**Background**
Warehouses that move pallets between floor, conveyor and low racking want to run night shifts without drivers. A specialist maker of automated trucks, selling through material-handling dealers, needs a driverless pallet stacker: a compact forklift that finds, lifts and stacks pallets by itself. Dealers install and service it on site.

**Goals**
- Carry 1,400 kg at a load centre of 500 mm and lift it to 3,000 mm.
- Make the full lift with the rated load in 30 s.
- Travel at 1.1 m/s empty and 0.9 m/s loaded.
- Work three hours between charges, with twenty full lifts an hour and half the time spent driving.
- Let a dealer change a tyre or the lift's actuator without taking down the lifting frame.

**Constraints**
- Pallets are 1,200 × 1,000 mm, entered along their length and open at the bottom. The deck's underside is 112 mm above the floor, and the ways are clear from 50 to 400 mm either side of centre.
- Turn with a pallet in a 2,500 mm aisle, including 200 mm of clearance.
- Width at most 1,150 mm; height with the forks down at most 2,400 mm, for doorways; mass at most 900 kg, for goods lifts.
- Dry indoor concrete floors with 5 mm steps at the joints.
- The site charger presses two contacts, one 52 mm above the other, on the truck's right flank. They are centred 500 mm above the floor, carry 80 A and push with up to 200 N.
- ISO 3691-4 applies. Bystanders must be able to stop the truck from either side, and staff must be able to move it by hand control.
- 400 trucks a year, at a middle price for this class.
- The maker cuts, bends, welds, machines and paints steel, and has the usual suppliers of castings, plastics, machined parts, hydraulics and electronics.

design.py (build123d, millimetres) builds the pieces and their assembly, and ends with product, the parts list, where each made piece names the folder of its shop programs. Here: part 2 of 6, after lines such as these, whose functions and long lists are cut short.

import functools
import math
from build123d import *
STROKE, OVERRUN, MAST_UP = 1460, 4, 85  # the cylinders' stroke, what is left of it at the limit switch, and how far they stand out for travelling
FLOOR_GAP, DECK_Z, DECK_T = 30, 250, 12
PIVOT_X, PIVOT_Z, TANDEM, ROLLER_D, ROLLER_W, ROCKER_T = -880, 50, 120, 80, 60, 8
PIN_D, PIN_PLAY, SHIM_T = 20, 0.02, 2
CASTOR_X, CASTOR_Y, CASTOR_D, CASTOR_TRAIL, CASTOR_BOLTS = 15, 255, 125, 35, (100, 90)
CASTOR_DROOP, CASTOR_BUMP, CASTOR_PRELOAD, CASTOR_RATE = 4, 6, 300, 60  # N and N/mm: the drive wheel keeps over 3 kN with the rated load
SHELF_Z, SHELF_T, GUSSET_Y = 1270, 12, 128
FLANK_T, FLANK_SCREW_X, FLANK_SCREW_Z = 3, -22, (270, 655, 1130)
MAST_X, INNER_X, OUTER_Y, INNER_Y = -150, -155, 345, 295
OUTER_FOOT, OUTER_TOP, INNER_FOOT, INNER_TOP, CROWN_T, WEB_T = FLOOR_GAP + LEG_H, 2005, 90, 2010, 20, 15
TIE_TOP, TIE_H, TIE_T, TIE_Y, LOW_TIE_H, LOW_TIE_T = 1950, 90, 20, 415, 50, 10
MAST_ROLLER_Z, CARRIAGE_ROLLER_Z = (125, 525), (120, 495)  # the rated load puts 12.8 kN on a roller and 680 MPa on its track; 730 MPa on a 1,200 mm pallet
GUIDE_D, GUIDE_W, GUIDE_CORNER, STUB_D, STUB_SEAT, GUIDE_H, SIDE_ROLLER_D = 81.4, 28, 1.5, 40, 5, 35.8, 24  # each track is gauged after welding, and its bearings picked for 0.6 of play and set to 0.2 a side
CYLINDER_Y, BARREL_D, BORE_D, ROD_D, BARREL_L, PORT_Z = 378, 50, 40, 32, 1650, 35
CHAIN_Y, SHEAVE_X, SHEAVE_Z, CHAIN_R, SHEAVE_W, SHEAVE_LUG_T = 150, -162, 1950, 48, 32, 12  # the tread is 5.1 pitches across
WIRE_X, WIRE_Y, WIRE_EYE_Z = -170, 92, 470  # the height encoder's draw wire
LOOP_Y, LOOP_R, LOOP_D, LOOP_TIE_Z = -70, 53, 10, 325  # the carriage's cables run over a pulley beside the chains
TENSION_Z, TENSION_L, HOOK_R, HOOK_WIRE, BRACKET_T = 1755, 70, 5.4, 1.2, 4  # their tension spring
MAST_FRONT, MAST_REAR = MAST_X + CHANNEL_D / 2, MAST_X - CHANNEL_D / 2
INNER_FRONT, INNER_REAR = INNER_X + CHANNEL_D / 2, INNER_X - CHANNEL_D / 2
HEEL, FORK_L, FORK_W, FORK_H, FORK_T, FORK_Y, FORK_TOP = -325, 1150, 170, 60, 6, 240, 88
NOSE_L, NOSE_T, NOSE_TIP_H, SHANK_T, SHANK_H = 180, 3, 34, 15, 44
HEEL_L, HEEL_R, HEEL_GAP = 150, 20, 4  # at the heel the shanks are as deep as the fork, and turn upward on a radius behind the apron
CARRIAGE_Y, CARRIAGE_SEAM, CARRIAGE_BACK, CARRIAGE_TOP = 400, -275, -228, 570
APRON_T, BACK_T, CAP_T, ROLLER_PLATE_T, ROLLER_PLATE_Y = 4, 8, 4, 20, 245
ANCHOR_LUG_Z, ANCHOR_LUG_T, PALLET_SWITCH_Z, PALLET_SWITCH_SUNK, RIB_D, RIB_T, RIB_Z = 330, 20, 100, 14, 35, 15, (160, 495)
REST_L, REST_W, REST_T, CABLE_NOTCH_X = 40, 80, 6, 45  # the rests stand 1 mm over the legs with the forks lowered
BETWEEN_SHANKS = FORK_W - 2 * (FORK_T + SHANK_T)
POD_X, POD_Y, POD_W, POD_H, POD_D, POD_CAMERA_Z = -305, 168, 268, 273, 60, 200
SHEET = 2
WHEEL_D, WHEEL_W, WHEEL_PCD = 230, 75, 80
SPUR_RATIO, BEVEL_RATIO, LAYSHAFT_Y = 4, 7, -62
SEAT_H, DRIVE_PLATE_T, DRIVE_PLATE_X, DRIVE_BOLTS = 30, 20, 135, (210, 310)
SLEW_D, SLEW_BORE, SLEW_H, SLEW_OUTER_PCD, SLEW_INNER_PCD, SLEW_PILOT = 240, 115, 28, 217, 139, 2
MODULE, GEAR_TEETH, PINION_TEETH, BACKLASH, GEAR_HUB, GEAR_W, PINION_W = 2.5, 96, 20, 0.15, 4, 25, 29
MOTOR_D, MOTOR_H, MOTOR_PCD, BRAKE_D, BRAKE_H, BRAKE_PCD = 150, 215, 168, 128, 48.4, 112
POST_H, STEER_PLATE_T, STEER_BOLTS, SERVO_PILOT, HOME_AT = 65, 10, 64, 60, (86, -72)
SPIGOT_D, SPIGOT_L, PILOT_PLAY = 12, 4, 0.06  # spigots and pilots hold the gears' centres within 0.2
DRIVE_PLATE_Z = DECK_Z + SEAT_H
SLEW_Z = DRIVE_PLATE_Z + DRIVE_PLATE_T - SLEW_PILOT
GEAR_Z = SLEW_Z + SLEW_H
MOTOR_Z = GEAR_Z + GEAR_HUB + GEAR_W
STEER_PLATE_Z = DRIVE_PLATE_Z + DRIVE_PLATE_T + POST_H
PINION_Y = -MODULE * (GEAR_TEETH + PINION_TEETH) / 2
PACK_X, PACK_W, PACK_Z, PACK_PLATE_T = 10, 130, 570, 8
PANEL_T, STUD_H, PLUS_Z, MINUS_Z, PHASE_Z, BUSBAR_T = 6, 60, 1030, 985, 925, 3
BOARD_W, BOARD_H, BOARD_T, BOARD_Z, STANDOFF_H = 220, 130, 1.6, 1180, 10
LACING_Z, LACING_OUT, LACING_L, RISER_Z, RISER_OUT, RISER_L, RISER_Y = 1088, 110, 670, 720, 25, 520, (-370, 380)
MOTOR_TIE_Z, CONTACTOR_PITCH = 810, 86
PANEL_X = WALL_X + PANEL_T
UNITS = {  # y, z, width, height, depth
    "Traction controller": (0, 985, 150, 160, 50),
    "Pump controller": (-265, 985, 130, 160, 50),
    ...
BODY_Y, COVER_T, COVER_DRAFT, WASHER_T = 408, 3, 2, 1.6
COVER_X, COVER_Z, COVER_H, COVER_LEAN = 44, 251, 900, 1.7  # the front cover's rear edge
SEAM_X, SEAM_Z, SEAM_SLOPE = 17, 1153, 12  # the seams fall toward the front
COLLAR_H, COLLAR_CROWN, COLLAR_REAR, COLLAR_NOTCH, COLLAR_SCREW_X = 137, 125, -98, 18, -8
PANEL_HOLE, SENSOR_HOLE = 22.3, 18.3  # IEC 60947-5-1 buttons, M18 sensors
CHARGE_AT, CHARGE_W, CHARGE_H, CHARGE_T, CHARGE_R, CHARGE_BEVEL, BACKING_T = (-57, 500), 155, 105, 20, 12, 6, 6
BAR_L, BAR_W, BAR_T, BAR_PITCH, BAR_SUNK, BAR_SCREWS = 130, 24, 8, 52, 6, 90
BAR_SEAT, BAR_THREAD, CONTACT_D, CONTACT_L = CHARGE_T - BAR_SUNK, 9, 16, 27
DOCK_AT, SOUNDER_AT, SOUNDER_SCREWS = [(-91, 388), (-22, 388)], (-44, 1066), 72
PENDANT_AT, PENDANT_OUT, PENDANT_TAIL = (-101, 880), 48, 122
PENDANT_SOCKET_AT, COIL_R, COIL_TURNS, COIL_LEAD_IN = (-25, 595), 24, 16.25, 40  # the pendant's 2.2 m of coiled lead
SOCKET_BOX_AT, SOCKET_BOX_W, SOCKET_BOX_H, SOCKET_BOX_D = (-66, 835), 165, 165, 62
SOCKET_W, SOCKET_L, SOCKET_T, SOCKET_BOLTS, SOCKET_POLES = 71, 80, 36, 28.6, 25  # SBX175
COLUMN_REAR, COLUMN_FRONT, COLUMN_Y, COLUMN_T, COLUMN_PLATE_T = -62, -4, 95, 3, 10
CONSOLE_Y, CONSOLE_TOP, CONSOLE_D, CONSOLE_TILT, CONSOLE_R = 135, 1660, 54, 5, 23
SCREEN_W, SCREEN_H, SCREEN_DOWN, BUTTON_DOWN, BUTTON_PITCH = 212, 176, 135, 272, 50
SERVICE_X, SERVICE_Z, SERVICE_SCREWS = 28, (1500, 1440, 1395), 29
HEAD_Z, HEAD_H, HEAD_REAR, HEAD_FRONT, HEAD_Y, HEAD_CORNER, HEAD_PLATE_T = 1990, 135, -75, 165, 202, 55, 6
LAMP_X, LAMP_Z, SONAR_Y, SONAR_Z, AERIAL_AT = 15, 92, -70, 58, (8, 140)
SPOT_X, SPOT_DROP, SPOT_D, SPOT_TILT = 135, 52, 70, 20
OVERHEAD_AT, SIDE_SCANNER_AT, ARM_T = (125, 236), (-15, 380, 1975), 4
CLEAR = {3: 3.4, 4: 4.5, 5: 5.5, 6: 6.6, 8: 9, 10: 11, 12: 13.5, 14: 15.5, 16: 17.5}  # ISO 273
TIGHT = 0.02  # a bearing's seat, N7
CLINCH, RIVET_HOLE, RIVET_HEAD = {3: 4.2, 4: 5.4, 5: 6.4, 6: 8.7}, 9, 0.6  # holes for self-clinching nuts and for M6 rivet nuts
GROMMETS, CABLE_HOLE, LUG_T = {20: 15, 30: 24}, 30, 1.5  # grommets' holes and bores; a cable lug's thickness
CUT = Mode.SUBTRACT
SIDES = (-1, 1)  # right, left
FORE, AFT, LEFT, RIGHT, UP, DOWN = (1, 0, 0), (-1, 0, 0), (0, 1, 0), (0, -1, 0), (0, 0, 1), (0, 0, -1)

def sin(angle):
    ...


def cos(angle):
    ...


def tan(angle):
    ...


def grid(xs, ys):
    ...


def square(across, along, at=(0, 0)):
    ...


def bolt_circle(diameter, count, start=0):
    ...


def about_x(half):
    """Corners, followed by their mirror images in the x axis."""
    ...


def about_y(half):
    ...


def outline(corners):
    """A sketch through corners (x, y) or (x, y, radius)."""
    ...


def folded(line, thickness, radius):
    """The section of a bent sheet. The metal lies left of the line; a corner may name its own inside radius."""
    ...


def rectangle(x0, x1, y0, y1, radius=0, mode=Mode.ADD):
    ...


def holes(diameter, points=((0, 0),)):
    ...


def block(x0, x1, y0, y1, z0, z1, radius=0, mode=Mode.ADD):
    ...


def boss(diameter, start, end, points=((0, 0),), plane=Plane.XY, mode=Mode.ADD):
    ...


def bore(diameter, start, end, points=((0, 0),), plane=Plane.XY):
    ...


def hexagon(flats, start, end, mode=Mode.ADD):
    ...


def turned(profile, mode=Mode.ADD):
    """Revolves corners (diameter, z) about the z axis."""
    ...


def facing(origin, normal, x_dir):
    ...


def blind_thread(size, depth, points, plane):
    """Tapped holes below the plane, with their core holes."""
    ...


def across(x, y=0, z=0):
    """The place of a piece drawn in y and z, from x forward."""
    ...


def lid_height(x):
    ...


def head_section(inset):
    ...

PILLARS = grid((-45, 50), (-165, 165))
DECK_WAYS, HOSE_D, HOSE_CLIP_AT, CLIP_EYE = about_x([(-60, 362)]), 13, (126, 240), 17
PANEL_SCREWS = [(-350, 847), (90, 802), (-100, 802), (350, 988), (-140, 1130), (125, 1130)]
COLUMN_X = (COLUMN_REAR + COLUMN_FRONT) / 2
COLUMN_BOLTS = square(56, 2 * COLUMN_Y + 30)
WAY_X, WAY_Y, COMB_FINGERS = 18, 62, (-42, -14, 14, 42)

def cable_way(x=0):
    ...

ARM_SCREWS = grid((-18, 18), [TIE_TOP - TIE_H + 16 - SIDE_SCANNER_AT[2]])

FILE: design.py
def make_tension_spring():
    with BuildPart() as spring:
        turned([(2 * HOOK_R - HOOK_WIRE, HOOK_R), (2 * HOOK_R + HOOK_WIRE, HOOK_R), (2 * HOOK_R + HOOK_WIRE, TENSION_L - HOOK_R), (2 * HOOK_R - HOOK_WIRE, TENSION_L - HOOK_R)])
        block(HOOK_R - HOOK_WIRE / 3, HOOK_R + HOOK_WIRE / 3, -HOOK_WIRE / 3, HOOK_WIRE / 3, 0, TENSION_L)
        with Locations((0, 0, 0), (0, 0, TENSION_L)):
            Torus(HOOK_R, HOOK_WIRE / 2, rotation=(90, 0, 90))
    return spring.part


GRIP_OUT, GRIP_ENDS = SHEAVE_X + LOOP_R - MAST_FRONT + BRACKET_T / 2, (14, 54)


def make_cable_grip():
    low, wall = GRIP_ENDS[0], GRIP_OUT + LOOP_D / 2
    with BuildPart() as grip:
        boss(LOOP_D + 2, *GRIP_ENDS, [(GRIP_OUT, 0)])
        extrude(Plane.XZ * outline([(-0.4, HOOK_R), (0.4, HOOK_R), (0.4, HOOK_R + 2), (wall, low + 3), (wall, low), (-0.4, HOOK_R + 1)]), amount=HOOK_WIRE, both=True)
        Torus(HOOK_R, HOOK_WIRE / 2, rotation=(0, 90, 0))
        bore(LOOP_D, *GRIP_ENDS, [(GRIP_OUT, 0)])
    return grip.part


def make_carriage_bracket():  # the draw wire's eye
    with BuildPart() as bracket:
        with BuildSketch():
            add(outline(about_x([(CARRIAGE_BACK - WIRE_X, -20), (10, -10, 6)])))
            holes(CLEAR[4])
        extrude(amount=-BRACKET_T)
    return bracket.part


ARM_KNEE, ARM_NOSE, ARM_SLOPE, SIDE_SCANNER_SCREWS = 50, 125, 36, about_x([(0, 20)])  # the scanner's plane meets the floor 2.6 m ahead
ARM_SEAT = facing(((ARM_KNEE + ARM_NOSE) / 2, 0, ARM_T - (ARM_NOSE - ARM_KNEE) / 2 * tan(ARM_SLOPE)), (sin(ARM_SLOPE), 0, cos(ARM_SLOPE)), (cos(ARM_SLOPE), 0, -sin(ARM_SLOPE)))


def make_scanner_arm():
    root, nose = MAST_FRONT + TIE_T - SIDE_SCANNER_AT[0], ARM_T - (ARM_NOSE - ARM_KNEE) * tan(ARM_SLOPE)
    with BuildPart() as arm:
        extrude(Plane.XZ * folded([(ARM_NOSE, -120), (ARM_NOSE, nose), (ARM_KNEE, ARM_T), (root, ARM_T), (root, ARM_SCREWS[0][1] - 14)], ARM_T, ARM_T), amount=35, both=True)
        bore(CLEAR[8], root, root + ARM_T, ARM_SCREWS, Plane.YZ)
        bore(16, ARM_NOSE - ARM_T, ARM_NOSE, ARM_SCREWS, Plane.YZ)
        bore(CLEAR[4], -ARM_T, 0, SIDE_SCANNER_SCREWS, ARM_SEAT)
    return arm.part


# ---------------------------------------------------------------- Carriage and forks

NOSE_ROOT = NOSE_L - FORK_L


def make_fork():
    flat, slit = FORK_W / 2 - 20, NOSE_ROOT - 4  # the slit frees the bends, and is welded shut
    with BuildPart() as fork:
        section = folded(about_y([(FORK_W / 2, -FORK_H), (FORK_W / 2, 0)]), FORK_T, 8)
        extrude(Plane.YZ * section, amount=NOSE_ROOT)
        extrude(outline(about_x([(NOSE_ROOT, flat), (slit, flat), (slit, FORK_W / 2), (110 - FORK_L, FORK_W / 2, 200), (24 - FORK_L, 51, 50), (-FORK_L, 25, 36)])), amount=-FORK_T)
        block(0, CARRIAGE_BACK - BACK_T - HEEL, -BETWEEN_SHANKS / 2, BETWEEN_SHANKS / 2, -FORK_T, 0)  # the tongue takes the top's pull into the shanks
        for side in SIDES:  # the shanks rise through the bends; the seams are welded right through and dressed flush on top
            block(-HEEL_L, 0, side * BETWEEN_SHANKS / 2, side * FORK_W / 2, SHANK_H - FORK_H, 0, mode=CUT)
        with BuildSketch():
            with Locations((PIVOT_X - HEEL, 0)):
                RectangleRounded(TANDEM + ROLLER_D + 10, ROLLER_W + 8, 22)
            with Locations(*about_x([(CABLE_NOTCH_X, BETWEEN_SHANKS / 2)])):  # keeps the sensor's cable against the shank, beside the leg
                RectangleRounded(20, 12, 4)
        extrude(amount=-FORK_T, mode=CUT)
    return fork.part


TIP_SENSOR, SHANK_TOE = (24 - FORK_L, 0, -FORK_T - NOSE_TIP_H / 2), NOSE_ROOT + 10


def make_fork_nose():  # runs out flush with the fork's sides, so that no shoulder meets a pallet's block
    half = [(NOSE_ROOT, FORK_W / 2), (120 - FORK_L, FORK_W / 2, 160), (4 - FORK_L, 34, 24)]
    with BuildPart() as nose:
        extrude(Plane.XY.offset(-FORK_T) * folded(about_x(half), NOSE_T, 24), amount=FORK_T - FORK_H)
        tip = -FORK_T - NOSE_TIP_H
        extrude(Plane.XZ * outline([(-FORK_L, tip), (40 - FORK_L, tip), (NOSE_ROOT - 10, -FORK_H), (-FORK_L, -FORK_H)]), amount=FORK_W, both=True, mode=CUT)
        bore(24, -FORK_L, 10 - FORK_L, [TIP_SENSOR[1:]], Plane.YZ)
    return nose.part


def make_tip_bracket():  # keeps the sensor's lens 17 mm behind the nose
    with BuildPart() as bracket:
        block(-20, 20, -NOSE_TIP_H / 2, NOSE_TIP_H / 2, 0, NOSE_T)
        bore(SENSOR_HOLE, 0, NOSE_T)
    return bracket.part


def make_fork_shank():  # runs inside the fork and up the carriage
    toe, foot, back, top = SHANK_TOE, FORK_TOP - FORK_H, CARRIAGE_BACK - BACK_T - HEEL, CARRIAGE_TOP - CAP_T - 2
    with BuildPart() as shank:
        extrude(outline([(toe, foot + 20), (toe + 250, foot), (back, foot), (back, top), (back - 30, top), (APRON_T, 200),
                         (HEEL_R, FORK_TOP, HEEL_R), (-HEEL_L, FORK_TOP), (-HEEL_L, foot + SHANK_H, 2), (toe, foot + SHANK_H)]), amount=SHANK_T)
        bore(16, 0, SHANK_T, [(50, 250)])
    return shank.part


def make_fork_rest():  # lands on the leg as the chains stretch, so that the gap under the fork stays open
    with BuildPart() as rest:
        block(-REST_L / 2, REST_L / 2, -REST_W / 2, REST_W / 2, -REST_T, 0, 5)
    return rest.part


CONDUIT_D, CONDUIT_Y, CONDUIT_ENDS = 8, 66, (NOSE_ROOT + 40, -HEEL_L - 35)


def make_fork_conduit():
    with BuildPart() as tube:
        boss(CONDUIT_D, *CONDUIT_ENDS, plane=Plane.YZ)
        bore(CONDUIT_D - 2, *CONDUIT_ENDS, plane=Plane.YZ)
    return tube.part


def carriage_wall(line, thickness, radius, notch):
    extrude(Plane.XY.offset(FORK_TOP - FORK_H) * folded(line, thickness, radius), amount=CARRIAGE_TOP - CAP_T - FORK_TOP + FORK_H)
    for side in SIDES:
        block(-20, 20, side * FORK_Y - notch, side * FORK_Y + notch, 0, FORK_TOP - FORK_T, mode=CUT)


def make_apron():
    with BuildPart() as apron:
        carriage_wall(about_x([(CARRIAGE_SEAM - HEEL, CARRIAGE_Y), (0, CARRIAGE_Y)]), APRON_T, 4, FORK_W / 2 - FORK_T)
        for side in SIDES:
            block(0, APRON_T, side * FORK_Y - BETWEEN_SHANKS / 2 - 1, side * FORK_Y + BETWEEN_SHANKS / 2 + 1, 0, FORK_TOP, mode=CUT)
            for k in SIDES:  # the apron is welded to the tongue only over the rest, clear of the shanks' radii
                block(0, APRON_T, side * FORK_Y + k * REST_W / 2, side * FORK_Y + k * (FORK_W / 2 - FORK_T + HEEL_GAP), FORK_TOP - FORK_H + SHANK_H, FORK_TOP + HEEL_GAP, mode=CUT)
        bore(26, 0, APRON_T, [(0, PALLET_SWITCH_Z)], Plane.YZ)
    return apron.part


def make_switch_pocket():  # keeps the pallet switch behind the face that pallets strike
    with BuildPart() as pocket:
        extrude(folded(about_x([(0, -35), (PALLET_SWITCH_SUNK + 3, -35)]), 3, 3), amount=18, both=True)
        bore(SENSOR_HOLE, PALLET_SWITCH_SUNK, PALLET_SWITCH_SUNK + 3, plane=Plane.YZ)
    return pocket.part


def make_carriage_rib():  # takes a guide roller's force from the back into two shanks
    with BuildPart() as rib:
        Box(RIB_D, BETWEEN_SHANKS, RIB_T)
    return rib.part


JUNCTION_AT, BACK_WAY, CAP_WAY = (-10, 420), (-10, 490), (POD_X + 24 - HEEL, POD_Y - 48)


def make_carriage_back():
    with BuildPart() as back:
        carriage_wall(about_x([(CARRIAGE_SEAM - CARRIAGE_BACK, -CARRIAGE_Y), (0, -CARRIAGE_Y)]), BACK_T, 10, BETWEEN_SHANKS / 2)
        with BuildSketch(Plane.YZ):
            rectangle(-105, 105, 70, LOOP_TIE_Z + 15, 15)
            rectangle(LOOP_Y - 6, LOOP_Y + 6, LOOP_TIE_Z - 12, LOOP_TIE_Z + 25, 5, CUT)  # a tongue for the cables' ties
            with Locations(BACK_WAY):
                Circle(CABLE_HOLE / 2)
            with Locations(*grid([JUNCTION_AT[0]], (JUNCTION_AT[1] - 20, JUNCTION_AT[1] + 20))):
                Circle(4 / 2)
        extrude(amount=-BACK_T, mode=CUT)
    return back.part


def cap_seam(gap):
    """From right to left; under the pod it steps round the cable's hole."""
    x, (way_x, way_y) = CARRIAGE_SEAM - HEEL + gap, CAP_WAY
    return [(x, -CARRIAGE_Y), (x, way_y - 30 - gap), (way_x + 24 + gap, way_y - 18 - gap), (way_x + 24 + gap, way_y + 18 + gap), (x, way_y + 30 + gap), (x, CARRIAGE_Y)]


def make_apron_cap():
    with BuildPart() as cap:
        extrude(outline([*cap_seam(0), *about_x([(0, CARRIAGE_Y, 8)])]), amount=CAP_T)
        bore(CABLE_HOLE, 0, CAP_T, [CAP_WAY])
    return cap.part


def make_carriage_cap():
    with BuildPart() as cap:
        extrude(outline([*cap_seam(1)[::-1], *about_x([(CARRIAGE_BACK - HEEL, -CARRIAGE_Y, 18)])]), amount=CAP_T)
    return cap.part


def make_roller_plate():  # hooks down in front of the lower tie; the stroke leaves it 5 mm over that and 18 under the crown
    (lower, upper), front, hook = CARRIAGE_ROLLER_Z, INNER_X + 40, INNER_REAR + 8
    heel, low, high = INNER_FOOT + LOW_TIE_H + 5, lower - 36, upper + 37
    with BuildPart() as plate:
        with BuildSketch():
            add(outline([(CARRIAGE_BACK, heel), (hook, heel, 6), (hook, low, 25), (front, low, 30), (front, lower + 70, 25), (INNER_X - 20, lower + 150, 40), (INNER_X - 20, high - 140, 40),
                         (front, high - 85, 25), (front, high, 30), (CARRIAGE_BACK, high)]))
            holes(STUB_D, grid([INNER_X], CARRIAGE_ROLLER_Z))
        extrude(amount=ROLLER_PLATE_T)
    return plate.part


def make_anchor_lug():
    with BuildPart() as lug:
        with BuildSketch():
            add(outline(about_x([(CARRIAGE_BACK - SHEAVE_X + CHAIN_R, -25), (21, -25, 14)])))
            holes(CLEAR[14])
        extrude(amount=ANCHOR_LUG_T)
    return lug.part


POD_SCREWS = grid((40, POD_H - 40), [POD_D - 14])


def make_pod_hood():
    with BuildPart() as pod:
        extrude(Plane.XZ * folded(about_y([(-POD_W / 2, POD_D), (-POD_W / 2, 0)]), SHEET, 4), amount=SHEET - POD_H)
        block(-48, 48, POD_CAMERA_Z - 18, POD_CAMERA_Z + 18, 0, SHEET, 6, CUT)
        bore(CLEAR[4], 0, SHEET, about_y([(58, POD_CAMERA_Z)]))
        bore(CLEAR[4], -POD_W, POD_W, POD_SCREWS, Plane.YZ)
    return pod.part


def make_pod_cap():
    with BuildPart() as cap:
        extrude(outline(about_x([(0, -POD_W / 2, 4 + SHEET), (POD_D, -POD_W / 2)])), amount=SHEET)
    return cap.part


def make_pod_lid():
    half, back = POD_W / 2 - SHEET, POD_D
    with BuildPart() as lid:
        extrude(Plane.XZ.offset(-1) * folded(about_y([(half, back - 24), (half, back)]), SHEET, SHEET), amount=8 - POD_H)
        bore(CLINCH[4], -POD_W, POD_W, POD_SCREWS, Plane.YZ)
    return lid.part


def make_pod_foot():
    with BuildPart() as foot:
        extrude(folded(about_x([(0, -16), (16, -16)]), SHEET, SHEET), amount=49)
    return foot.part


# ---------------------------------------------------------------- Drive and steering

POSTS = grid((-56, 56), (PINION_Y + 23, PINION_Y - 45))
SLEW_OUTER_BOLTS, SLEW_INNER_BOLTS, MOTOR_BOLTS = bolt_circle(SLEW_OUTER_PCD, 6), bolt_circle(SLEW_INNER_PCD, 6), bolt_circle(MOTOR_PCD, 4, 45)
HOME_MARK = [(0.95 * HOME_AT[0], 0.95 * HOME_AT[1])]  # a screw's head comes within 2.6 of the home switch; the gear stays at 7
AXLE = facing((0, 0, WHEEL_D / 2), LEFT, (1, 0, 0))


def gear_outline(teeth):
    """Involute teeth of 20 degrees, the first on the x axis."""
    pitch = MODULE * teeth / 2
    base, root, tip = pitch * cos(20), pitch - 1.25 * MODULE, pitch + MODULE
    start = max(base, root)

    def point(radius, tooth, side):
        pressure = math.acos(min(base / radius, 1))
        half = (math.pi * MODULE / 2 - BACKLASH) / (2 * pitch) + tan(20) - math.radians(20) - math.tan(pressure) + pressure
        angle = math.tau * tooth / teeth + side * half
        return radius * math.cos(angle), radius * math.sin(angle)

    with BuildSketch() as wheel:
        with BuildLine():
            edges = []
            for k in range(teeth):
                for side in SIDES:
                    edges.append(Edge.make_three_point_arc(*[point(r, k, side) for r in (start, (start + tip) / 2, tip)]))
                    if start > root:
                        edges.append(Edge.make_line(point(root, k, side), point(start, k, side)))
                edges += [Edge.make_line(point(tip, k, -1), point(tip, k, 1)), Edge.make_line(point(root, k, 1), point(root, k + 1, -1))]
            add(edges)
        make_face()
    return wheel.sketch


def make_drive_plate(seat=True):
    with BuildPart() as plate:
        with BuildSketch():
            rectangle(-DRIVE_PLATE_X, DRIVE_PLATE_X, PINION_Y - 60, 175, 15)
            holes(186)
            holes(8, SLEW_OUTER_BOLTS + POSTS)
            holes(CLEAR[12], square(*DRIVE_BOLTS))
        extrude(amount=DRIVE_PLATE_T)
        if seat:
            bore(SLEW_D + PILOT_PLAY, DRIVE_PLATE_T - SLEW_PILOT, DRIVE_PLATE_T)
            bore(SPIGOT_D, DRIVE_PLATE_T - SPIGOT_L - 0.5, DRIVE_PLATE_T, POSTS)
    return plate.part


def steering_gear_blank():
    tip, top, pilot = MODULE * (GEAR_TEETH + 2), GEAR_HUB + GEAR_W, SLEW_BORE - 0.1
    with BuildPart() as blank:
        turned([(90, -4), (pilot - 2, -4), (pilot, -3), (pilot, 0), (170, 0), (170, GEAR_HUB), (tip, GEAR_HUB), (tip, top), (92, top), (90, top - 1)])
    return blank.part


def make_steering_gear(sunk=True):
    top = GEAR_HUB + GEAR_W
    with BuildPart() as gear:
        extrude(Plane.XY.offset(GEAR_HUB) * gear_outline(GEAR_TEETH), amount=GEAR_W)
        bore(180, 0, top)
        add(steering_gear_blank() & Solid.make_cylinder(100, 60, Plane.XY.offset(-10)))
        bore(CLEAR[8], 0, top, SLEW_INNER_BOLTS)
        if sunk:
            bore(15, top - 9, top, SLEW_INNER_BOLTS)
        bore(8, 0, top, MOTOR_BOLTS + HOME_MARK)
    return gear.part


def pinion_blank():
    with BuildPart() as blank:
        turned([(20, 0), (MODULE * (PINION_TEETH + 2), 0), (MODULE * (PINION_TEETH + 2), PINION_W), (21, PINION_W), (20, PINION_W - 0.5)])
    return blank.part


def make_steering_pinion():
    with BuildPart() as pinion:
        extrude(gear_outline(PINION_TEETH), amount=PINION_W)
        turned([(0, 0), (20, 0), (20, PINION_W - 0.5), (21, PINION_W), (0, PINION_W)], CUT)
        block(0, 12.8, -3, 3, 0, PINION_W, mode=CUT)  # DIN 6885 keyway
    return pinion.part


def make_steering_plate(bored=True):
    with BuildPart() as plate:
        with BuildSketch():
            add(outline([(-70, PINION_Y - 58, 10), (70, PINION_Y - 58, 10), (70, PINION_Y + 25, 10), (HOME_AT[0] + 29, HOME_AT[1] + 2, 10), (HOME_AT[0] - 2, HOME_AT[1] + 24, 10), (42, PINION_Y + 44, 20), (-70, PINION_Y + 44, 10)]))
            holes(SERVO_PILOT - 2, [(0, PINION_Y)])
            holes(6, square(STEER_BOLTS, STEER_BOLTS, (0, PINION_Y)))
            holes(CLEAR[8], POSTS)
            holes(SENSOR_HOLE, [HOME_AT])
        extrude(amount=STEER_PLATE_T)
        if bored:
            bore(SERVO_PILOT + PILOT_PLAY, 0, STEER_PLATE_T, [(0, PINION_Y)])
            bore(SPIGOT_D, 0, SPIGOT_L + 0.5, POSTS)
    return plate.part


def make_steering_post():
    shoulder, end, spigot = POST_H / 2, POST_H / 2 + SPIGOT_L, SPIGOT_D - PILOT_PLAY
    with BuildPart() as post:
        turned(about_x([(18, shoulder - 0.5), (17, shoulder), (spigot, shoulder), (spigot, end - 0.5), (spigot - 1, end), (8.5, end)]))
    return post.part


def make_slewing_outer_ring():
    with BuildPart() as ring:
        turned([(178.4, 0), (SLEW_D - 1, 0), (SLEW_D, 0.5), (SLEW_D, SLEW_H), (178.4, SLEW_H)])
        bore(CLEAR[8], 0, SLEW_H, SLEW_OUTER_BOLTS)
        bore(14, SLEW_H - 9, SLEW_H, SLEW_OUTER_BOLTS)
    return ring.part


def make_slewing_inner_ring():
    with BuildPart() as ring:
        turned([(SLEW_BORE, 0), (178, 0), (178, SLEW_H), (SLEW_BORE, SLEW_H)])
        bore(CLEAR[8], 0, SLEW_H, SLEW_INNER_BOLTS)
    return ring.part


SPUR_Z, SPUR_W, CROWN_WHEEL_D = 245, 22, 126
INPUT_D = -2 * LAYSHAFT_Y / (SPUR_RATIO + 1)


def make_gearbox_case():
    with BuildPart() as case:
        turned([(0, WHEEL_D + 5), (240, WHEEL_D + 5, 5), (240, DRIVE_PLATE_Z - 4, 5), (170, DRIVE_PLATE_Z - 4), (170, SLEW_Z), (SLEW_BORE - 0.1, SLEW_Z), (SLEW_BORE - 0.1, SLEW_Z + 9), (SLEW_BORE - 2, SLEW_Z + 10), (0, SLEW_Z + 10)])
        block(-42, 42, -102, -43, WHEEL_D / 2, WHEEL_D + 8, 14)
        boss(150, -105, -43, plane=AXLE)
        bore(CROWN_WHEEL_D + 8, -92, -50, plane=AXLE)
        bore(40.1, -100, -43, plane=AXLE)
        bore(22.1, WHEEL_D / 2 + 40, SPUR_Z + SPUR_W + 5, [(0, LAYSHAFT_Y)])
        bore(SPUR_RATIO * INPUT_D + 4, SPUR_Z - 0.2, SPUR_Z + SPUR_W + 0.2, [(0, LAYSHAFT_Y)])
        bore(30.1, SPUR_Z - 0.2, SLEW_Z + 10)
        bore(8, SLEW_Z - 20, SLEW_Z, SLEW_INNER_BOLTS)
    return case.part


def make_gearbox_input():
    with BuildPart() as pinion:
        boss(INPUT_D - 0.4, SPUR_Z, SPUR_Z + SPUR_W + 1)
        boss(30, SPUR_Z + SPUR_W + 1, MOTOR_Z - 8)
        hexagon(17.05, MOTOR_Z - 40, MOTOR_Z - 8, CUT)
    return pinion.part


def make_gearbox_layshaft():
    low, high = WHEEL_D / 2 + 43, (WHEEL_D + CROWN_WHEEL_D) / 2
    with BuildPart() as shaft:
        turned([(0, low), (86 / BEVEL_RATIO, low), (CROWN_WHEEL_D / BEVEL_RATIO, high), (CROWN_WHEEL_D / BEVEL_RATIO, high + 2), (22, high + 4), (22, SPUR_Z + SPUR_W + 4), (0, SPUR_Z + SPUR_W + 4)])
        boss(SPUR_RATIO * INPUT_D - 0.4, SPUR_Z, SPUR_Z + SPUR_W)
    return shaft.part


def make_gearbox_output():
    cone = [(d, LAYSHAFT_Y - 0.4 - d / 2 / BEVEL_RATIO) for d in (CROWN_WHEEL_D, 86)]
    with BuildPart() as hub:
        turned([(0, -99.8), (40, -99.8), (40, -88), (CROWN_WHEEL_D, -88), *cone, (80, -74), (40, -74), (40, -42.8), (60, -42.8), (60, -36), (110, -36), (110, -22), (44.9, -22), (44.9, -12), (43, -11), (0, -11)])
        boss(12, -22, 6, bolt_circle(WHEEL_PCD, 5))
    return hub.part


def make_drive_wheel():
    with BuildPart() as wheel:
        turned([(45, -22), (150, -22), (156, -WHEEL_W / 2), (180, -WHEEL_W / 2), (180, WHEEL_W / 2), (162, WHEEL_W / 2), (150, -10), (45, -10)])
        bore(13, -22, -10, bolt_circle(WHEEL_PCD, 5))
    return wheel.part


def make_drive_tyre():
    with BuildPart() as tyre:
        turned(about_x([(180, WHEEL_W / 2), (WHEEL_D, WHEEL_W / 2, 6)]))
    return tyre.part


PHASE_PITCH, MOTOR_COMB_X, MOTOR_COMB_SCREWS = 26, 88, about_x([(73, 20)])
PHASE_STUDS = grid((-PHASE_PITCH, 0, PHASE_PITCH), [MOTOR_H - 30])
PHASE_TIE_UP, SIGNAL_TIE, BRAKE_SCREWS = 24, (52, 94), bolt_circle(BRAKE_PCD, 3, 60)


def make_motor_stator():
    with BuildPart() as stator:
        turned([(25.1, -4), (88, -4), (89.9, -3), (89.9, 0), (186, 0), (186, 12), (MOTOR_D, 12), (MOTOR_D, MOTOR_H, 4), (25.1, MOTOR_H), (25.1, MOTOR_H - 22), (89, MOTOR_H - 22), (89, 20), (25.1, 20)])
        block(55, 90, -40, 40, MOTOR_H - 50, MOTOR_H, 3)
        boss(6, 90, 102, PHASE_STUDS, Plane.YZ)
        with BuildSketch(Plane.YZ.offset(90)):  # barriers between the lugs
            with Locations(*about_y([(PHASE_PITCH / 2, MOTOR_H - 32)])):
                Rectangle(2.5, 36)
        extrude(amount=13)
        bore(CLEAR[8], 0, 12, MOTOR_BOLTS)
        bore(6, MOTOR_H - 15, MOTOR_H, BRAKE_SCREWS)
        bore(5, MOTOR_H - 12, MOTOR_H, MOTOR_COMB_SCREWS)
    return stator.part


def make_motor_comb():  # turns with the motor and holds its leads, so that no lug or outlet is bent by steering
    signal_y, signal_up = SIGNAL_TIE
    with BuildPart() as comb:
        extrude(Plane.XZ * folded([(BRAKE_D / 2 + 2, 0), (MOTOR_COMB_X, 0), (MOTOR_COMB_X, signal_up + 7)], 3, 3), amount=signal_y + 6, both=True)
        with BuildSketch(Plane.YZ):
            rectangle(-PHASE_PITCH - 5, signal_y + 6, 0, 15)
            rectangle(signal_y - 6, signal_y + 6, 6, signal_up + 7, 3)
            for y, _ in PHASE_STUDS:
                rectangle(y - 5, y + 5, 6, PHASE_TIE_UP + 9, 3)
        extrude(amount=MOTOR_COMB_X, mode=Mode.INTERSECT)
        bore(CLEAR[5], 0, 3, MOTOR_COMB_SCREWS)
    return comb.part


def make_motor_rotor():
    with BuildPart() as rotor:
        boss(25, -8, MOTOR_H + 1)
        boss(32, 20.2, MOTOR_H - 22.2)
        boss(88, 42, MOTOR_H - 44)
        hexagon(17, -36, -8)
        hexagon(19, MOTOR_H + 1, MOTOR_H + 14)
        boss(10, MOTOR_H + 14, MOTOR_H + BRAKE_H + 18)
    return rotor.part


def make_brake_body():
    with BuildPart() as brake:
        turned([(40, 0), (BRAKE_D, 0), (BRAKE_D, BRAKE_H, 1), (30, BRAKE_H), (30, 12.2), (98, 12.2), (98, 1.8), (40, 1.8)])
        bore(CLEAR[6], 0, BRAKE_H, BRAKE_SCREWS)
        bore(4, BRAKE_H - 10, BRAKE_H, about_x([(0, 36)]))
    return brake.part


def make_brake_disc():
    with BuildPart() as disc:
        boss(95, 2, 12)
        hexagon(19.05, 2, 12, CUT)
    return disc.part


def make_motor_encoder():
    with BuildPart() as encoder:
        block(-10, 10, -42, 42, 0, 2, 5)
        boss(58, 0, 28)
        bore(10.1, 0, 20)
        bore(CLEAR[4], 0, 2, about_x([(0, 36)]))
    return encoder.part


SERVO_H, SERVO_STUDS = 215, grid([18], (-20, 10))


def make_steering_motor():
    with BuildPart() as motor:
        block(-40, 40, -40, 40, 0, 10, 6)
        boss(SERVO_PILOT, -5, 0)
        boss(76, 10, 85)
        block(-30, 30, -30, 30, 85, SERVO_H, 8)
        block(-40, 40, -24, 24, SERVO_H - 55, SERVO_H, 5)
        boss(5, SERVO_H, SERVO_H + 10, SERVO_STUDS)
        boss(14, SERVO_H, SERVO_H + 10, [(-20, -5)])
        bore(20.1, -5, 30)
        bore(CLEAR[6], 0, 10, square(STEER_BOLTS, STEER_BOLTS))
    return motor.part


PINION_DROP = STEER_PLATE_Z + STEER_PLATE_T - GEAR_Z - 2


def make_steering_shaft():
    with BuildPart() as shaft:
        boss(19.98, 0.5 - PINION_DROP, 29.8)
        boss(26, PINION_W - PINION_DROP, -5.2)
        block(0, 12.5, -2.98, 2.98, 2 - PINION_DROP, PINION_W - PINION_DROP - 2)
        bore(6, -PINION_DROP, 18 - PINION_DROP)
    return shaft.part


# ---------------------------------------------------------------- Running gear and hydraulics, bought

def make_load_roller():
    with BuildPart() as roller:
        turned(about_x([(41, ROLLER_W / 2 - 14), (47 - TIGHT, ROLLER_W / 2 - 14), (47 - TIGHT, ROLLER_W / 2), (ROLLER_D, ROLLER_W / 2, 3)]))
    return roller.part


CASTOR_TOP, CASTOR_RACE, CASTOR_FLANGE = DECK_Z - DECK_T - SHIM_T, 148, (128, 116)
CASTOR_COLLAR, CASTOR_SPRING_Z, CASTOR_SPRING_L = (174, 220), 176, 50


def make_castor_shim():  # sets the preload, and comes out as the drive tyre wears
    with BuildPart() as shim:
        with BuildSketch():
            RectangleRounded(*CASTOR_FLANGE, 10)
            holes(80)
            holes(CLEAR[10], square(*CASTOR_BOLTS))
        extrude(amount=SHIM_T)
    return shim.part


def make_castor_mount():
    lip, roof = CASTOR_COLLAR[0] - CASTOR_DROOP, CASTOR_COLLAR[1] + CASTOR_BUMP
    with BuildPart() as mount:
        with BuildSketch(Plane.XY.offset(CASTOR_TOP)):
            RectangleRounded(*CASTOR_FLANGE, 10)
            holes(CLEAR[10], square(*CASTOR_BOLTS))
        extrude(amount=-8)
        boss(80, lip - 10, CASTOR_TOP - 8)
        bore(50.1, lip - 10, lip)
        bore(60.1, lip, roof)
        block(0, 34.2, -4.05, 4.05, lip, roof, mode=CUT)
    return mount.part


def make_castor_plunger():  # slides on a key and carries the swivel race
    low, high = CASTOR_COLLAR
    with BuildPart() as plunger:
        turned([(30.1, CASTOR_RACE), (80, CASTOR_RACE), (80, CASTOR_RACE + 5), (50, CASTOR_RACE + 5), (50, low), (60, low), (60, high), (45, high), (45, CASTOR_SPRING_Z), (0, CASTOR_SPRING_Z),
                (0, CASTOR_RACE + 22.2), (36.2, CASTOR_RACE + 22.2), (36.2, CASTOR_RACE + 15.9), (30.1, CASTOR_RACE + 15.9)])
        block(28, 34, -4, 4, low, high)
    return plunger.part


def make_castor_fork():
    axle = (-CASTOR_TRAIL, CASTOR_D / 2)
    with BuildPart() as fork:
        extrude(Plane.XZ * outline([(axle[0] - 22, axle[1] - 18, 12), (axle[0] + 16, axle[1] - 18, 12), (42, 140), (-42, 140)]), amount=32, both=True)
        block(-70, 70, -25.2, 25.2, 0, 132, mode=CUT)
        boss(80, 140, CASTOR_RACE - 0.1)
        boss(30, 140, CASTOR_RACE + 16)
        boss(36, CASTOR_RACE + 16, CASTOR_RACE + 22)
        boss(20, -32, 32, [axle], Plane.XZ)
    return fork.part


def make_castor_wheel():
    with BuildPart() as wheel:
        turned(about_x([(20.1, 25), (48, 25), (54, 10), (88, 10), (94, 24), (CASTOR_D, 24, 5)]))
    return wheel.part


PISTON_Z, PISTON_L = 60, 40


def make_cylinder_barrel():
    top = PISTON_Z + PISTON_L + STROKE
    with BuildPart() as barrel:
        turned([(0, -10), (18, -10), (20, -9), (20, 0), (BARREL_D, 0), (BARREL_D, BARREL_L - 2), (BARREL_D - 4, BARREL_L), (ROD_D + 0.1, BARREL_L), (ROD_D + 0.1, top), (BORE_D, top),
                (BORE_D, PISTON_Z), (10, PISTON_Z), (10, PORT_Z - 6), (0, PORT_Z - 6)])
        bore(8, 0, BARREL_D, [(0, PORT_Z)], Plane.YZ)
    return barrel.part


def make_cylinder_rod():
    end = INNER_TOP - DECK_Z
    with BuildPart() as rod:
        turned([(0, PISTON_Z), (BORE_D - 0.1, PISTON_Z), (BORE_D - 0.1, PISTON_Z + PISTON_L), (ROD_D, PISTON_Z + PISTON_L), (ROD_D, end), (16, end), (16, end - 30), (0, end - 30)])
    return rod.part


PACK_PORTS, PACK_BOLTS, GAUGE_PORT = grid([82], (-20, 30)), square(98, 106), across(60, 45, 17)


def make_valve_block():  # pump, check, relief and lowering valves
    with BuildPart() as valves:
        block(-60, 60, -PACK_W / 2, PACK_W / 2, -35, 35, 4)
        for x, y in PACK_PORTS:
            block(60, x + 11, y - 11, y + 11, -25, -3, 3)
        boss(36, 60, 105, [(5, 17)], Plane.YZ)
        bore(10, -PACK_W / 2, 22 - PACK_W / 2, about_y([(35, 0)]), Plane.XZ)
        bore(CLEAR[6], -35, 35, PACK_BOLTS)
        bore(10, -7, 0, plane=Plane(GAUGE_PORT))  # M10 x 1, on the cylinders' side of the check valve
    return valves.part


def make_pressure_switch():
    with BuildPart() as switch:
        turned([(0, -6.5), (9, -6.5), (10, -6), (10, 1), (20, 1), (20, 32, 2), (0, 32)])
        hexagon(22, 0, 10)
    return switch.part

def make_hose_clip():
    with BuildPart() as clip:
        boss(HOSE_D + 4, -7, 7, [(0, HOSE_D / 2 + 2)], Plane.XZ)
        block(0, CLIP_EYE + 7, -7, 7, 0, 2)
        bore(HOSE_D, -7, 7, [(0, HOSE_D / 2 + 2)], Plane.XZ)
        bore(CLEAR[6], 0, 2, [(CLIP_EYE, 0)])
    return clip.part


def make_oil_tank():
    with BuildPart() as tank:
        block(-97, 68, -PACK_W / 2 + 3, PACK_W / 2, DECK_Z + 3 - PACK_Z, -50, 22)
        fillet(tank.edges().group_by(Axis.Z)[0], 10)
        boss(100, -50, -47)
        block(-58, 58, -62, 62, -47, -35, 8)
        bore(6, -47, -35, PACK_BOLTS)
        boss(24, -50, -30, [(-75, -30)])
    return tank.part


PUMP_MOTOR_H = 225
PUMP_STUDS = grid((-8, 36), [PUMP_MOTOR_H + 16])


def make_pump_motor():
    with BuildPart() as motor:
        turned([(0, 35), (114, 35), (114, PUMP_MOTOR_H, 8), (0, PUMP_MOTOR_H)])
        block(-58, 58, -62, 62, 35, 45, 8)
        bore(CLEAR[6], 35, 45, PACK_BOLTS)
        block(-30, -10, -24, 52, PUMP_MOTOR_H - 10, PUMP_MOTOR_H + 28, 3)
        boss(8, -10, 6, PUMP_STUDS, Plane.YZ)
    return motor.part


# ---------------------------------------------------------------- Side panels and what they carry

def near(at, points):
    return [(at[0] + x, at[1] + y) for x, y in points]


CHARGE_SCREWS, BACKING_SCREWS, CHARGE_STUDS = about_y([(50, 0)]), square(100, 132), about_x([(0, BAR_PITCH / 2)])
DOCK_SCREWS, HOLDER_SCREWS = about_y([(14, -16)]), about_y([(28, 50)])
FLANK_NUTS = [p for at in DOCK_AT for p in near(at, DOCK_SCREWS)] + near(PENDANT_AT, HOLDER_SCREWS)


def side_panel_outline():
    front, seam = SEAM_X - 2, SEAM_Z + COLLAR_NOTCH - 2
    corners = [(MAST_REAR, COVER_Z), (COVER_X - 2, COVER_Z), (front, SEAM_Z), (front, seam, 7), (COLLAR_REAR, seam + (front - COLLAR_REAR) * tan(SEAM_SLOPE)), (MAST_REAR, 1122)]
    return outline(corners)


def make_right_panel():
    with BuildPart() as panel:
        with BuildSketch():
            add(side_panel_outline())
            holes(CLEAR[6], grid([FLANK_SCREW_X], FLANK_SCREW_Z) + near(CHARGE_AT, CHARGE_SCREWS))
            holes(34, near(CHARGE_AT, CHARGE_STUDS))
            holes(CLEAR[5], near(CHARGE_AT, BACKING_SCREWS))
            holes(15, DOCK_AT)
            holes(CLINCH[4], FLANK_NUTS)
            holes(16.2, [PENDANT_SOCKET_AT])
            holes(CLEAR[4], square(SOUNDER_SCREWS, SOUNDER_SCREWS, SOUNDER_AT))
            holes(10, [SOUNDER_AT])
            for radius, count in ((17, 4), (31, 6)):
                for k in range(count):
                    SlotArc(Edge.make_circle(radius, Plane(SOUNDER_AT + (0,)), 360 * k / count, 360 * (k + 1) / count - 660 / radius), 7, mode=CUT)
        extrude(amount=FLANK_T)
    return panel.part


SOCKET_AT, SOCKET_SCREWS, SOCKET_WAY = (SOCKET_BOX_AT[0] + 30, SOCKET_BOX_AT[1] + SOCKET_L + 5), about_y([(SOCKET_BOLTS / 2, -35)]), (0, 50)


def make_left_panel():
    with BuildPart() as panel:
        with BuildSketch():
            add(side_panel_outline())
            holes(CLEAR[6], grid([FLANK_SCREW_X], FLANK_SCREW_Z))
            holes(CLEAR[6], near(SOCKET_AT, SOCKET_SCREWS))
            holes(CABLE_HOLE, near(SOCKET_AT, [SOCKET_WAY]))
        extrude(amount=FLANK_T)
    return panel.part


SOCKET_BOX_PLAN = [(SOCKET_BOX_W / 2, 0), (SOCKET_BOX_W / 2, SOCKET_BOX_D / 2), (SOCKET_BOX_W / 2 - 11, SOCKET_BOX_D)]


def make_socket_hood():
    root, *corners = SOCKET_BOX_PLAN
    with BuildPart() as roof:
        extrude(outline(about_y([root, *[(*corner, 2 * SHEET) for corner in corners]])), amount=SHEET)
    return roof.part


def make_socket_face():
    with BuildPart() as face:
        extrude(folded(about_y(SOCKET_BOX_PLAN), SHEET, SHEET), amount=SOCKET_BOX_H)
    return face.part


def make_backing_plate():
    with BuildPart() as plate:
        with BuildSketch():
            RectangleRounded(124, 152, 6)
            RectangleRounded(64, 100, 12, mode=CUT)
            holes(5, BACKING_SCREWS)
            holes(6, CHARGE_SCREWS)
        extrude(amount=BACKING_T)
    return plate.part


def make_charging_block():
    with BuildPart() as insulator:
        block(-CHARGE_W / 2, CHARGE_W / 2, -CHARGE_H / 2, CHARGE_H / 2, 0, CHARGE_T, CHARGE_R)
        chamfer(insulator.edges().group_by(Axis.Z)[-1], CHARGE_BEVEL)
        with BuildSketch(Plane.XY.offset(CHARGE_T)):
            with Locations(*CHARGE_STUDS):
                RectangleRounded(BAR_L + 0.8, BAR_W + 0.8, 5.4)
        extrude(amount=-BAR_SUNK, mode=CUT)
        bore(CLEAR[6], 0, CHARGE_T, CHARGE_SCREWS)
        bore(13, BAR_SEAT, CHARGE_T, CHARGE_SCREWS)
        bore(CONTACT_D + 1, 0, CHARGE_T, CHARGE_STUDS)
        blind_thread(4, BAR_THREAD, square(BAR_SCREWS, BAR_PITCH), Plane.XY.offset(BAR_SEAT))  # solid acetal parts the live screws from the panel
    return insulator.part


def make_contact_post():  # screwed tight against its bar, so that no plastic lies in the joint
    with BuildPart() as post:
        boss(CONTACT_D, 0, CONTACT_L)
        bore(8, 0, CONTACT_L)
    return post.part


def make_charging_bar(drilled=True):
    with BuildPart() as bar:
        block(-BAR_L / 2, BAR_L / 2, -BAR_W / 2, BAR_W / 2, 0, BAR_T, 5)
        for x, size in ((-BAR_SCREWS / 2, 4), (0, 8), (BAR_SCREWS / 2, 4)) if drilled else ():
            with Locations((x, 0, BAR_T)):
                CounterSinkHole(CLEAR[size] / 2, 1.12 * size, counter_sink_angle=90)  # ISO 10642
    return bar.part


def make_pendant_holder():  # an open fork: the pendant lifts over its two lips and comes out sideways
    lip = PENDANT_OUT + 40
    with BuildPart() as holder:
        extrude(Plane.YZ * folded([(14, lip), (-SHEET, lip), (-SHEET, 0), (65, 0)], SHEET, SHEET), amount=46, both=True)
        with BuildSketch(Plane.XZ):
            rectangle(-33, 33, PENDANT_OUT - 25, lip + 20, 12)
        extrude(amount=20, both=True, mode=CUT)
        bore(CLEAR[4], 0, SHEET, HOLDER_SCREWS)
    return holder.part


# ---------------------------------------------------------------- Column, console and head

COLUMN_FOOT = SHELF_Z + SHELF_T + COLUMN_PLATE_T
CONSOLE_BOLTS, CONSOLE_WAY = grid((-65, 65), (1400, 1620)), (-45, 45, 1420, 1530)
CONSOLE_SCREWS = grid([14], (1560, 1620))
HEAD_BOLTS = square(24, 156)
CONSOLE_FACE = facing((COLUMN_FRONT + CONSOLE_D, 0, CONSOLE_TOP), (cos(CONSOLE_TILT), 0, sin(CONSOLE_TILT)), (0, 1, 0))
CONSOLE_FACE_H = 314
SCREEN_SCREWS = square(SCREEN_W + 18, SCREEN_H - 30, (0, -SCREEN_DOWN))
BUTTONS = [(BUTTON_PITCH * (k - 1.5), -BUTTON_DOWN) for k in range(4)]


def make_tie_comb():
    with BuildPart() as comb:
        with BuildSketch():
            rectangle(COMB_FINGERS[0] - 8, COMB_FINGERS[-1] + 8, 0, 14)
            for y in COMB_FINGERS:
                rectangle(y - 5, y + 5, 5, 36, 2)
        extrude(amount=SHEET)
    return comb.part


def make_column():
    with BuildPart() as column:
        section = folded(about_x([(COLUMN_REAR + COLUMN_T - COLUMN_FRONT, -COLUMN_Y), (0, -COLUMN_Y)]), COLUMN_T, 4)
        extrude(Plane.XY.offset(COLUMN_FOOT) * section, amount=HEAD_Z - COLUMN_FOOT)
        with BuildSketch(Plane.YZ):
            rectangle(*CONSOLE_WAY, 12)
            with Locations(*CONSOLE_BOLTS):
                Circle(CLINCH[5] / 2)
        extrude(amount=-COLUMN_T, mode=CUT)
    return column.part


MAST_WAYS = [(50, 1820), (-40, 1740)]  # the mast's and the carriage's cables leave the column here


def make_column_back():
    with BuildPart() as back:
        block(-COLUMN_Y, COLUMN_Y, COLUMN_FOOT, HEAD_Z, 0, COLUMN_T)
        bore(CABLE_HOLE, 0, COLUMN_T, MAST_WAYS)
    return back.part


FLAP_LEAN, FLAP_TOP, FLAP_L = 28, 1374, 64


def make_column_flap():  # closes the top cover's slot behind the column
    with BuildPart() as flap:
        block(-COLUMN_Y, COLUMN_Y, -FLAP_L, 0, -SHEET, 0)
    return flap.part


def make_column_foot():
    with BuildPart() as foot:
        with BuildSketch():
            RectangleRounded(84, 2 * COLUMN_Y + 58, 8)
            cable_way()
            holes(CLEAR[8], COLUMN_BOLTS)
        extrude(amount=COLUMN_PLATE_T)
    return foot.part


def make_column_cap():
    with BuildPart() as cap:
        with BuildSketch():
            RectangleRounded(COLUMN_FRONT - COLUMN_REAR - 2 * COLUMN_T, 2 * (COLUMN_Y - COLUMN_T), 5)
            cable_way()
            holes(6, HEAD_BOLTS)
        extrude(amount=COLUMN_PLATE_T)
    return cap.part


def make_console_back():
    half = CONSOLE_Y - SHEET
    with BuildPart() as back:
        extrude(Plane.XY.offset(1370) * folded(about_x([(22, half), (0, half)]), SHEET, SHEET), amount=CONSOLE_TOP - 1395)
        block(0, 30, -half, half, 1370, 1535, mode=CUT)
        with BuildSketch(Plane.YZ):
            rectangle(6 - half, half - 6, 1370, CONSOLE_TOP - SHEET - 1, 19)
        extrude(amount=SHEET)
        with BuildSketch(Plane.YZ):
            rectangle(*CONSOLE_WAY, 12)
            with Locations(*CONSOLE_BOLTS):
                Circle(CLEAR[5] / 2)
        extrude(amount=SHEET, mode=CUT)
        bore(CLINCH[4], -half, half, CONSOLE_SCREWS, Plane.XZ)
    return back.part


def make_console_hood():
    chin = CONSOLE_FACE.from_local_coords((0, -CONSOLE_FACE_H, 0))
    side_view = [(0, lid_height(COLUMN_FRONT) + 2), (chin.X - COLUMN_FRONT, chin.Z), (CONSOLE_D, CONSOLE_TOP), (0, CONSOLE_TOP)]
    with BuildPart() as console:
        extrude(Plane.YZ * folded(about_y([(CONSOLE_Y, SHELF_Z), (CONSOLE_Y, CONSOLE_TOP)]), SHEET, CONSOLE_R), amount=2 * CONSOLE_D)
        extrude(Plane.XZ * outline(side_view), amount=CONSOLE_Y + 1, both=True, mode=Mode.INTERSECT)
        bore(CLEAR[4], -CONSOLE_Y, CONSOLE_Y, CONSOLE_SCREWS, Plane.XZ)
        bore(PANEL_HOLE, 0, CONSOLE_Y, grid([SERVICE_X - COLUMN_FRONT], SERVICE_Z[:2]), Plane.XZ)
        bore(12.3, 0, CONSOLE_Y, grid([SERVICE_X - COLUMN_FRONT], SERVICE_Z[2:]), Plane.XZ)
        bore(CLINCH[3], 0, CONSOLE_Y, square(SERVICE_SCREWS, SERVICE_SCREWS, (SERVICE_X - COLUMN_FRONT, SERVICE_Z[0])), Plane.XZ)
    return console.part


def make_console_face():
    with BuildPart() as face:
        with BuildSketch():
            add(outline(about_y([(CONSOLE_Y, -CONSOLE_FACE_H), (CONSOLE_Y, 0, CONSOLE_R + SHEET)])))
            rectangle(-SCREEN_W / 2, SCREEN_W / 2, -SCREEN_DOWN - SCREEN_H / 2, SCREEN_H / 2 - SCREEN_DOWN, 4, CUT)
            holes(CLEAR[3], SCREEN_SCREWS)
            holes(PANEL_HOLE, BUTTONS)
        extrude(amount=SHEET)
    return face.part


BRIDGE_H, BRIDGE_FEET, CAMERA_SCREWS = 78, about_x([(10, 110)]), about_x([(0, 24)])
HEAD_WAYS = [(52, -45), (70, 141)]
RADIO_AT, SPOT_SCREWS, CRADLE_SCREWS = (95, 75), about_x([(0, 15)]), grid((-14, 10), [-80])


def make_head_plate():
    with BuildPart() as plate:
        with BuildSketch():
            add(head_section(COVER_T + 1))
            cable_way(COLUMN_X)
            holes(20, HEAD_WAYS)
            holes(CLEAR[6], near((COLUMN_X, 0), HEAD_BOLTS) + PILLARS)
            holes(12.3, about_x([AERIAL_AT]))
            holes(5, BRIDGE_FEET + near(RADIO_AT, about_x([(0, 46)])) + near((SPOT_X, 0), SPOT_SCREWS) + near(OVERHEAD_AT, CRADLE_SCREWS))
        extrude(amount=HEAD_PLATE_T)
    return plate.part


PILLAR_H = HEAD_H - COVER_T - HEAD_PLATE_T


def make_head_pillar():
    with BuildPart() as pillar:
        boss(12, 0, PILLAR_H)
        blind_thread(6, 14, [(0, 0)], Plane.XY.offset(PILLAR_H))
        blind_thread(6, 14, [(0, 0)], Plane.YX)
    return pillar.part


def make_camera_bridge():
    with BuildPart() as bridge:
        extrude(Plane.YZ.offset(-10) * folded(about_y([(-120, 0), (-92, 0), (-92, BRIDGE_H - SHEET)]), SHEET, SHEET), amount=40)
        bore(CLEAR[5], 0, SHEET, BRIDGE_FEET)
        bore(CLEAR[4], BRIDGE_H - SHEET, BRIDGE_H, CAMERA_SCREWS)
    return bridge.part


def make_spot_bracket():
    half = SPOT_D / 2 + 3
    with BuildPart() as bracket:
        extrude(Plane.YZ * folded(about_y([(half + SHEET, -SPOT_DROP - 12), (half + SHEET, 0)]), SHEET, SHEET), amount=13, both=True)
        bore(CLEAR[5], -SHEET, 0, SPOT_SCREWS)
        bore(CLEAR[6], -SPOT_D, SPOT_D, [(0, -SPOT_DROP)], Plane.XZ)
    return bracket.part


def make_overhead_cradle():
    with BuildPart() as cradle:
        extrude(Plane.YZ * folded([(-92, -3), (36, -3), (36, 88), (-26, 88)], 3, 3), amount=32, both=True)
        bore(46, -3, 0)
        bore(CLEAR[5], -3, 0, CRADLE_SCREWS)
        bore(CLEAR[3], -3, 0, about_y([(22, -21)]))
        with BuildSketch(Plane.XZ.offset(-36)):
            rectangle(-22, 22, 16, 66, 5)
        extrude(amount=3, mode=CUT)
    return cradle.part


# ---------------------------------------------------------------- Electrical panel

BOARD_HOLES = grid((6 - BOARD_W / 2, 0, BOARD_W / 2 - 6), (6 - BOARD_H / 2, BOARD_H / 2 - 6))
BOARD_PLUGS = {  # across, up, and the nets from pin 1 on
    "J1": (96, 22, "+24V GND"),
    "J2": (-94, 0, "PC GND CANH CANL"),
    "J3": (96, -30, "NET GND"),
    "J4": (90, 42, "SAFE GND CANH CANL LOWER"),
    "J5": (-20, -50, "LOGIC GND CANH CANL"),
    "J6": (-48, -50, "LOWER VALVE"),
    "J7": (22, -50, "SENS GND HOME SENS GND CANH CANL"),
    "J8": (48, 40, "SENS GND LIMIT SENS GND SIDE"),
    "J9": (-48, 40, "SENS GND SPARE1 SPARE2 SPARE3"),  # left free for a site's own sensors
    "J10": (17, 40, "LAMPS GREEN LAMPS GREEN LAMPS BLUE SENS GND SONAR SENS GND OVERHEAD"),
    "J11": (-17, 40, "SENS START SENS PAUSE WAKE1 WAKE2"),
    "J12": (-80, -50, "LAMPS HORN SENS GND DOCK1 SENS GND DOCK2"),
    "J13": (84, -50, "CANH CANL WAKE1 WAKE2"),
}
PLUS_TERMINALS, MINUS_TERMINALS, LINK_TERMINALS = (-225, -137, -50, 98), (-225, -50), (138, 184)  # y
TERMINALS = grid([*PLUS_TERMINALS, *LINK_TERMINALS, *[y + CONTACTOR_PITCH for y in LINK_TERMINALS]], [PLUS_Z]) + grid(MINUS_TERMINALS, [MINUS_Z])
STUDS = {  # unit, y, z, thread
    "u": ("Traction controller", -26, PHASE_Z, 6), "v": ("Traction controller", 0, PHASE_Z, 6), "w": ("Traction controller", 26, PHASE_Z, 6),
    "minus": ("Traction controller", 55, MINUS_Z - 15, 8), "plus": ("Main fuse", 330, PLUS_Z, 8),
    "pump_plus": ("Pump controller", -299, PHASE_Z, 8), "pump_minus": ("Pump controller", -255, PHASE_Z, 8),
    "steer_minus": ("Pump controller", -215, PHASE_Z, 5), "steer_plus": ("Steering fuse", -137, PHASE_Z + 15, 5),
}
SOCKETS = {  # unit, across, up, plug
    "traction_bus": ("Traction controller", 30, 68, "Micro-Fit 2x2"), "traction_on": ("Traction controller", -40, 68, "Micro-Fit 2x2"), "traction_motor": ("Traction controller", 5, -10, "Micro-Fit 2x3"),
    "pump_bus": ("Pump controller", 25, 68, "Micro-Fit 2x2"), "pump_on": ("Pump controller", -25, 68, "Micro-Fit 2x2"),
    "pc_supply": ("Computer", 10, -10, "Micro-Fit 2x2"), "pc_net": ("Computer", -30, -10, "RJ45"), "pc_screen": ("Computer", 70, 14, "USB-C"), "pc_service": ("Computer", 40, 14, "USB-A"),
    "safety_board": ("Safety controller", 26, 48, "Micro-Fit 2x3"), "safety_forks": ("Safety controller", 0, 48, "Nano-Fit 2x3"), "safety_keys": ("Safety controller", -26, 48, "Micro-Fit 2x3"),
    "safety_stops": ("Safety controller", 19, 18, "Micro-Fit 2x5"), "safety_hand": ("Safety controller", -19, 18, "Micro-Fit 2x5"),
    "safety_scan2": ("Safety controller", 19, -12, "Micro-Fit 2x6"), "safety_scan1": ("Safety controller", -19, -12, "Micro-Fit 2x6"),
    "safety_power": ("Safety controller", 19, -42, "Micro-Fit 2x4"), "safety_motor": ("Safety controller", -19, -42, "Micro-Fit 2x4"),
    "switch_supply": ("Ethernet switch", 0, -50, "Micro-Fit 2x1"), **{f"net{k + 1}": ("Ethernet switch", 0, 20 * k - 28, "RJ45") for k in range(5)},
    "converter_in": ("Converter", 12, -30, "Mini-Fit 2x1"), "converter_out": ("Converter", -12, 10, "Mini-Fit 2x1"),
    "delay_in": ("Brake delay", 0, 19, "Micro-Fit 2x1"), "delay_out": ("Brake delay", 0, 0, "Micro-Fit 2x2"), "delay_load": ("Brake delay", 0, -19, "Nano-Fit 2"),
}


def unit_copies(name):
    return grid((0, CONTACTOR_PITCH) if name == "Contactor" else [0], [0])


def unit_screws(name):
    _, _, width, height, _ = UNITS[name]
    return grid((15 - width / 2, width / 2 - 15) if width > 120 else [0], (-height / 2 - 7, height / 2 + 7))


def unit_terminals(name):
    y, z, width, height, _ = UNITS[name]
    return [(u, v) for u, v in near((-y, -z), TERMINALS) if abs(u) < width / 2 and abs(v) < height / 2]


def make_electrical_panel():
    with BuildPart() as panel:
        with BuildSketch():
            add(outline([(-360, 832, 6), (-222, 832, 6), (-222, 787, 6), (110, 787, 6), (110, 978, 10), (362, 978, 6), (362, SHELF_Z - 6, 6), (-360, SHELF_Z - 6, 6)]))
            for side in SIDES:
                rectangle(side * GUSSET_Y - 9, side * GUSSET_Y + 9, SHELF_Z - 80, SHELF_Z + 10, 6, CUT)
            rectangle(-WAY_Y, WAY_Y, BOARD_Z + BOARD_H / 2, SHELF_Z + 10, 6, CUT)
            holes(CLEAR[5], PANEL_SCREWS)
            holes(5, [p for name, unit in UNITS.items() for at in near(unit, unit_copies(name)) for p in near(at, unit_screws(name))])
            holes(5, about_y([(LACING_L / 2 + 17, LACING_Z)]) + grid([0], (MOTOR_TIE_Z + 38, MOTOR_TIE_Z + 58)))
            holes(3, near((0, BOARD_Z), BOARD_HOLES))
        extrude(amount=PANEL_T)
    return panel.part


def busbar(terminals):
    with BuildPart() as bar:
        with BuildSketch():
            rectangle(min(terminals) - 13, max(terminals) + 13, -11, 11, 3)
            holes(CLEAR[8], grid(terminals, [0]))
        extrude(amount=BUSBAR_T)
    return bar.part


def make_plus_busbar():
    return busbar(PLUS_TERMINALS)


def make_minus_busbar():
    return busbar(MINUS_TERMINALS)


def make_link_busbar():
    return busbar(LINK_TERMINALS)


def lacing_strip(length, out):
    with BuildPart() as strip:
        extrude(Plane.XZ * folded(about_y([(-length / 2 - 25, 0), (3 - length / 2, 0), (3 - length / 2, out - 3)]), 3, 3), amount=7, both=True)
        bore(CLEAR[5], 0, 3, about_y([(length / 2 + 17, 0)]))
    return strip.part


def make_lacing_bar():
    return lacing_strip(LACING_L, LACING_OUT)


def make_riser_bar():
    return lacing_strip(RISER_L, RISER_OUT)


def make_motor_cable_arm():
    reach = -PANEL_X - 10
    with BuildPart() as arm:
        extrude(Plane.XZ * folded([(0, 68), (0, 17), (reach - 3, 17), (reach - 3, -20)], 3, 3), amount=9, both=True)
        bore(CLEAR[5], 0, 3, grid([0], (38, 58)), Plane.YZ)
    return arm.part
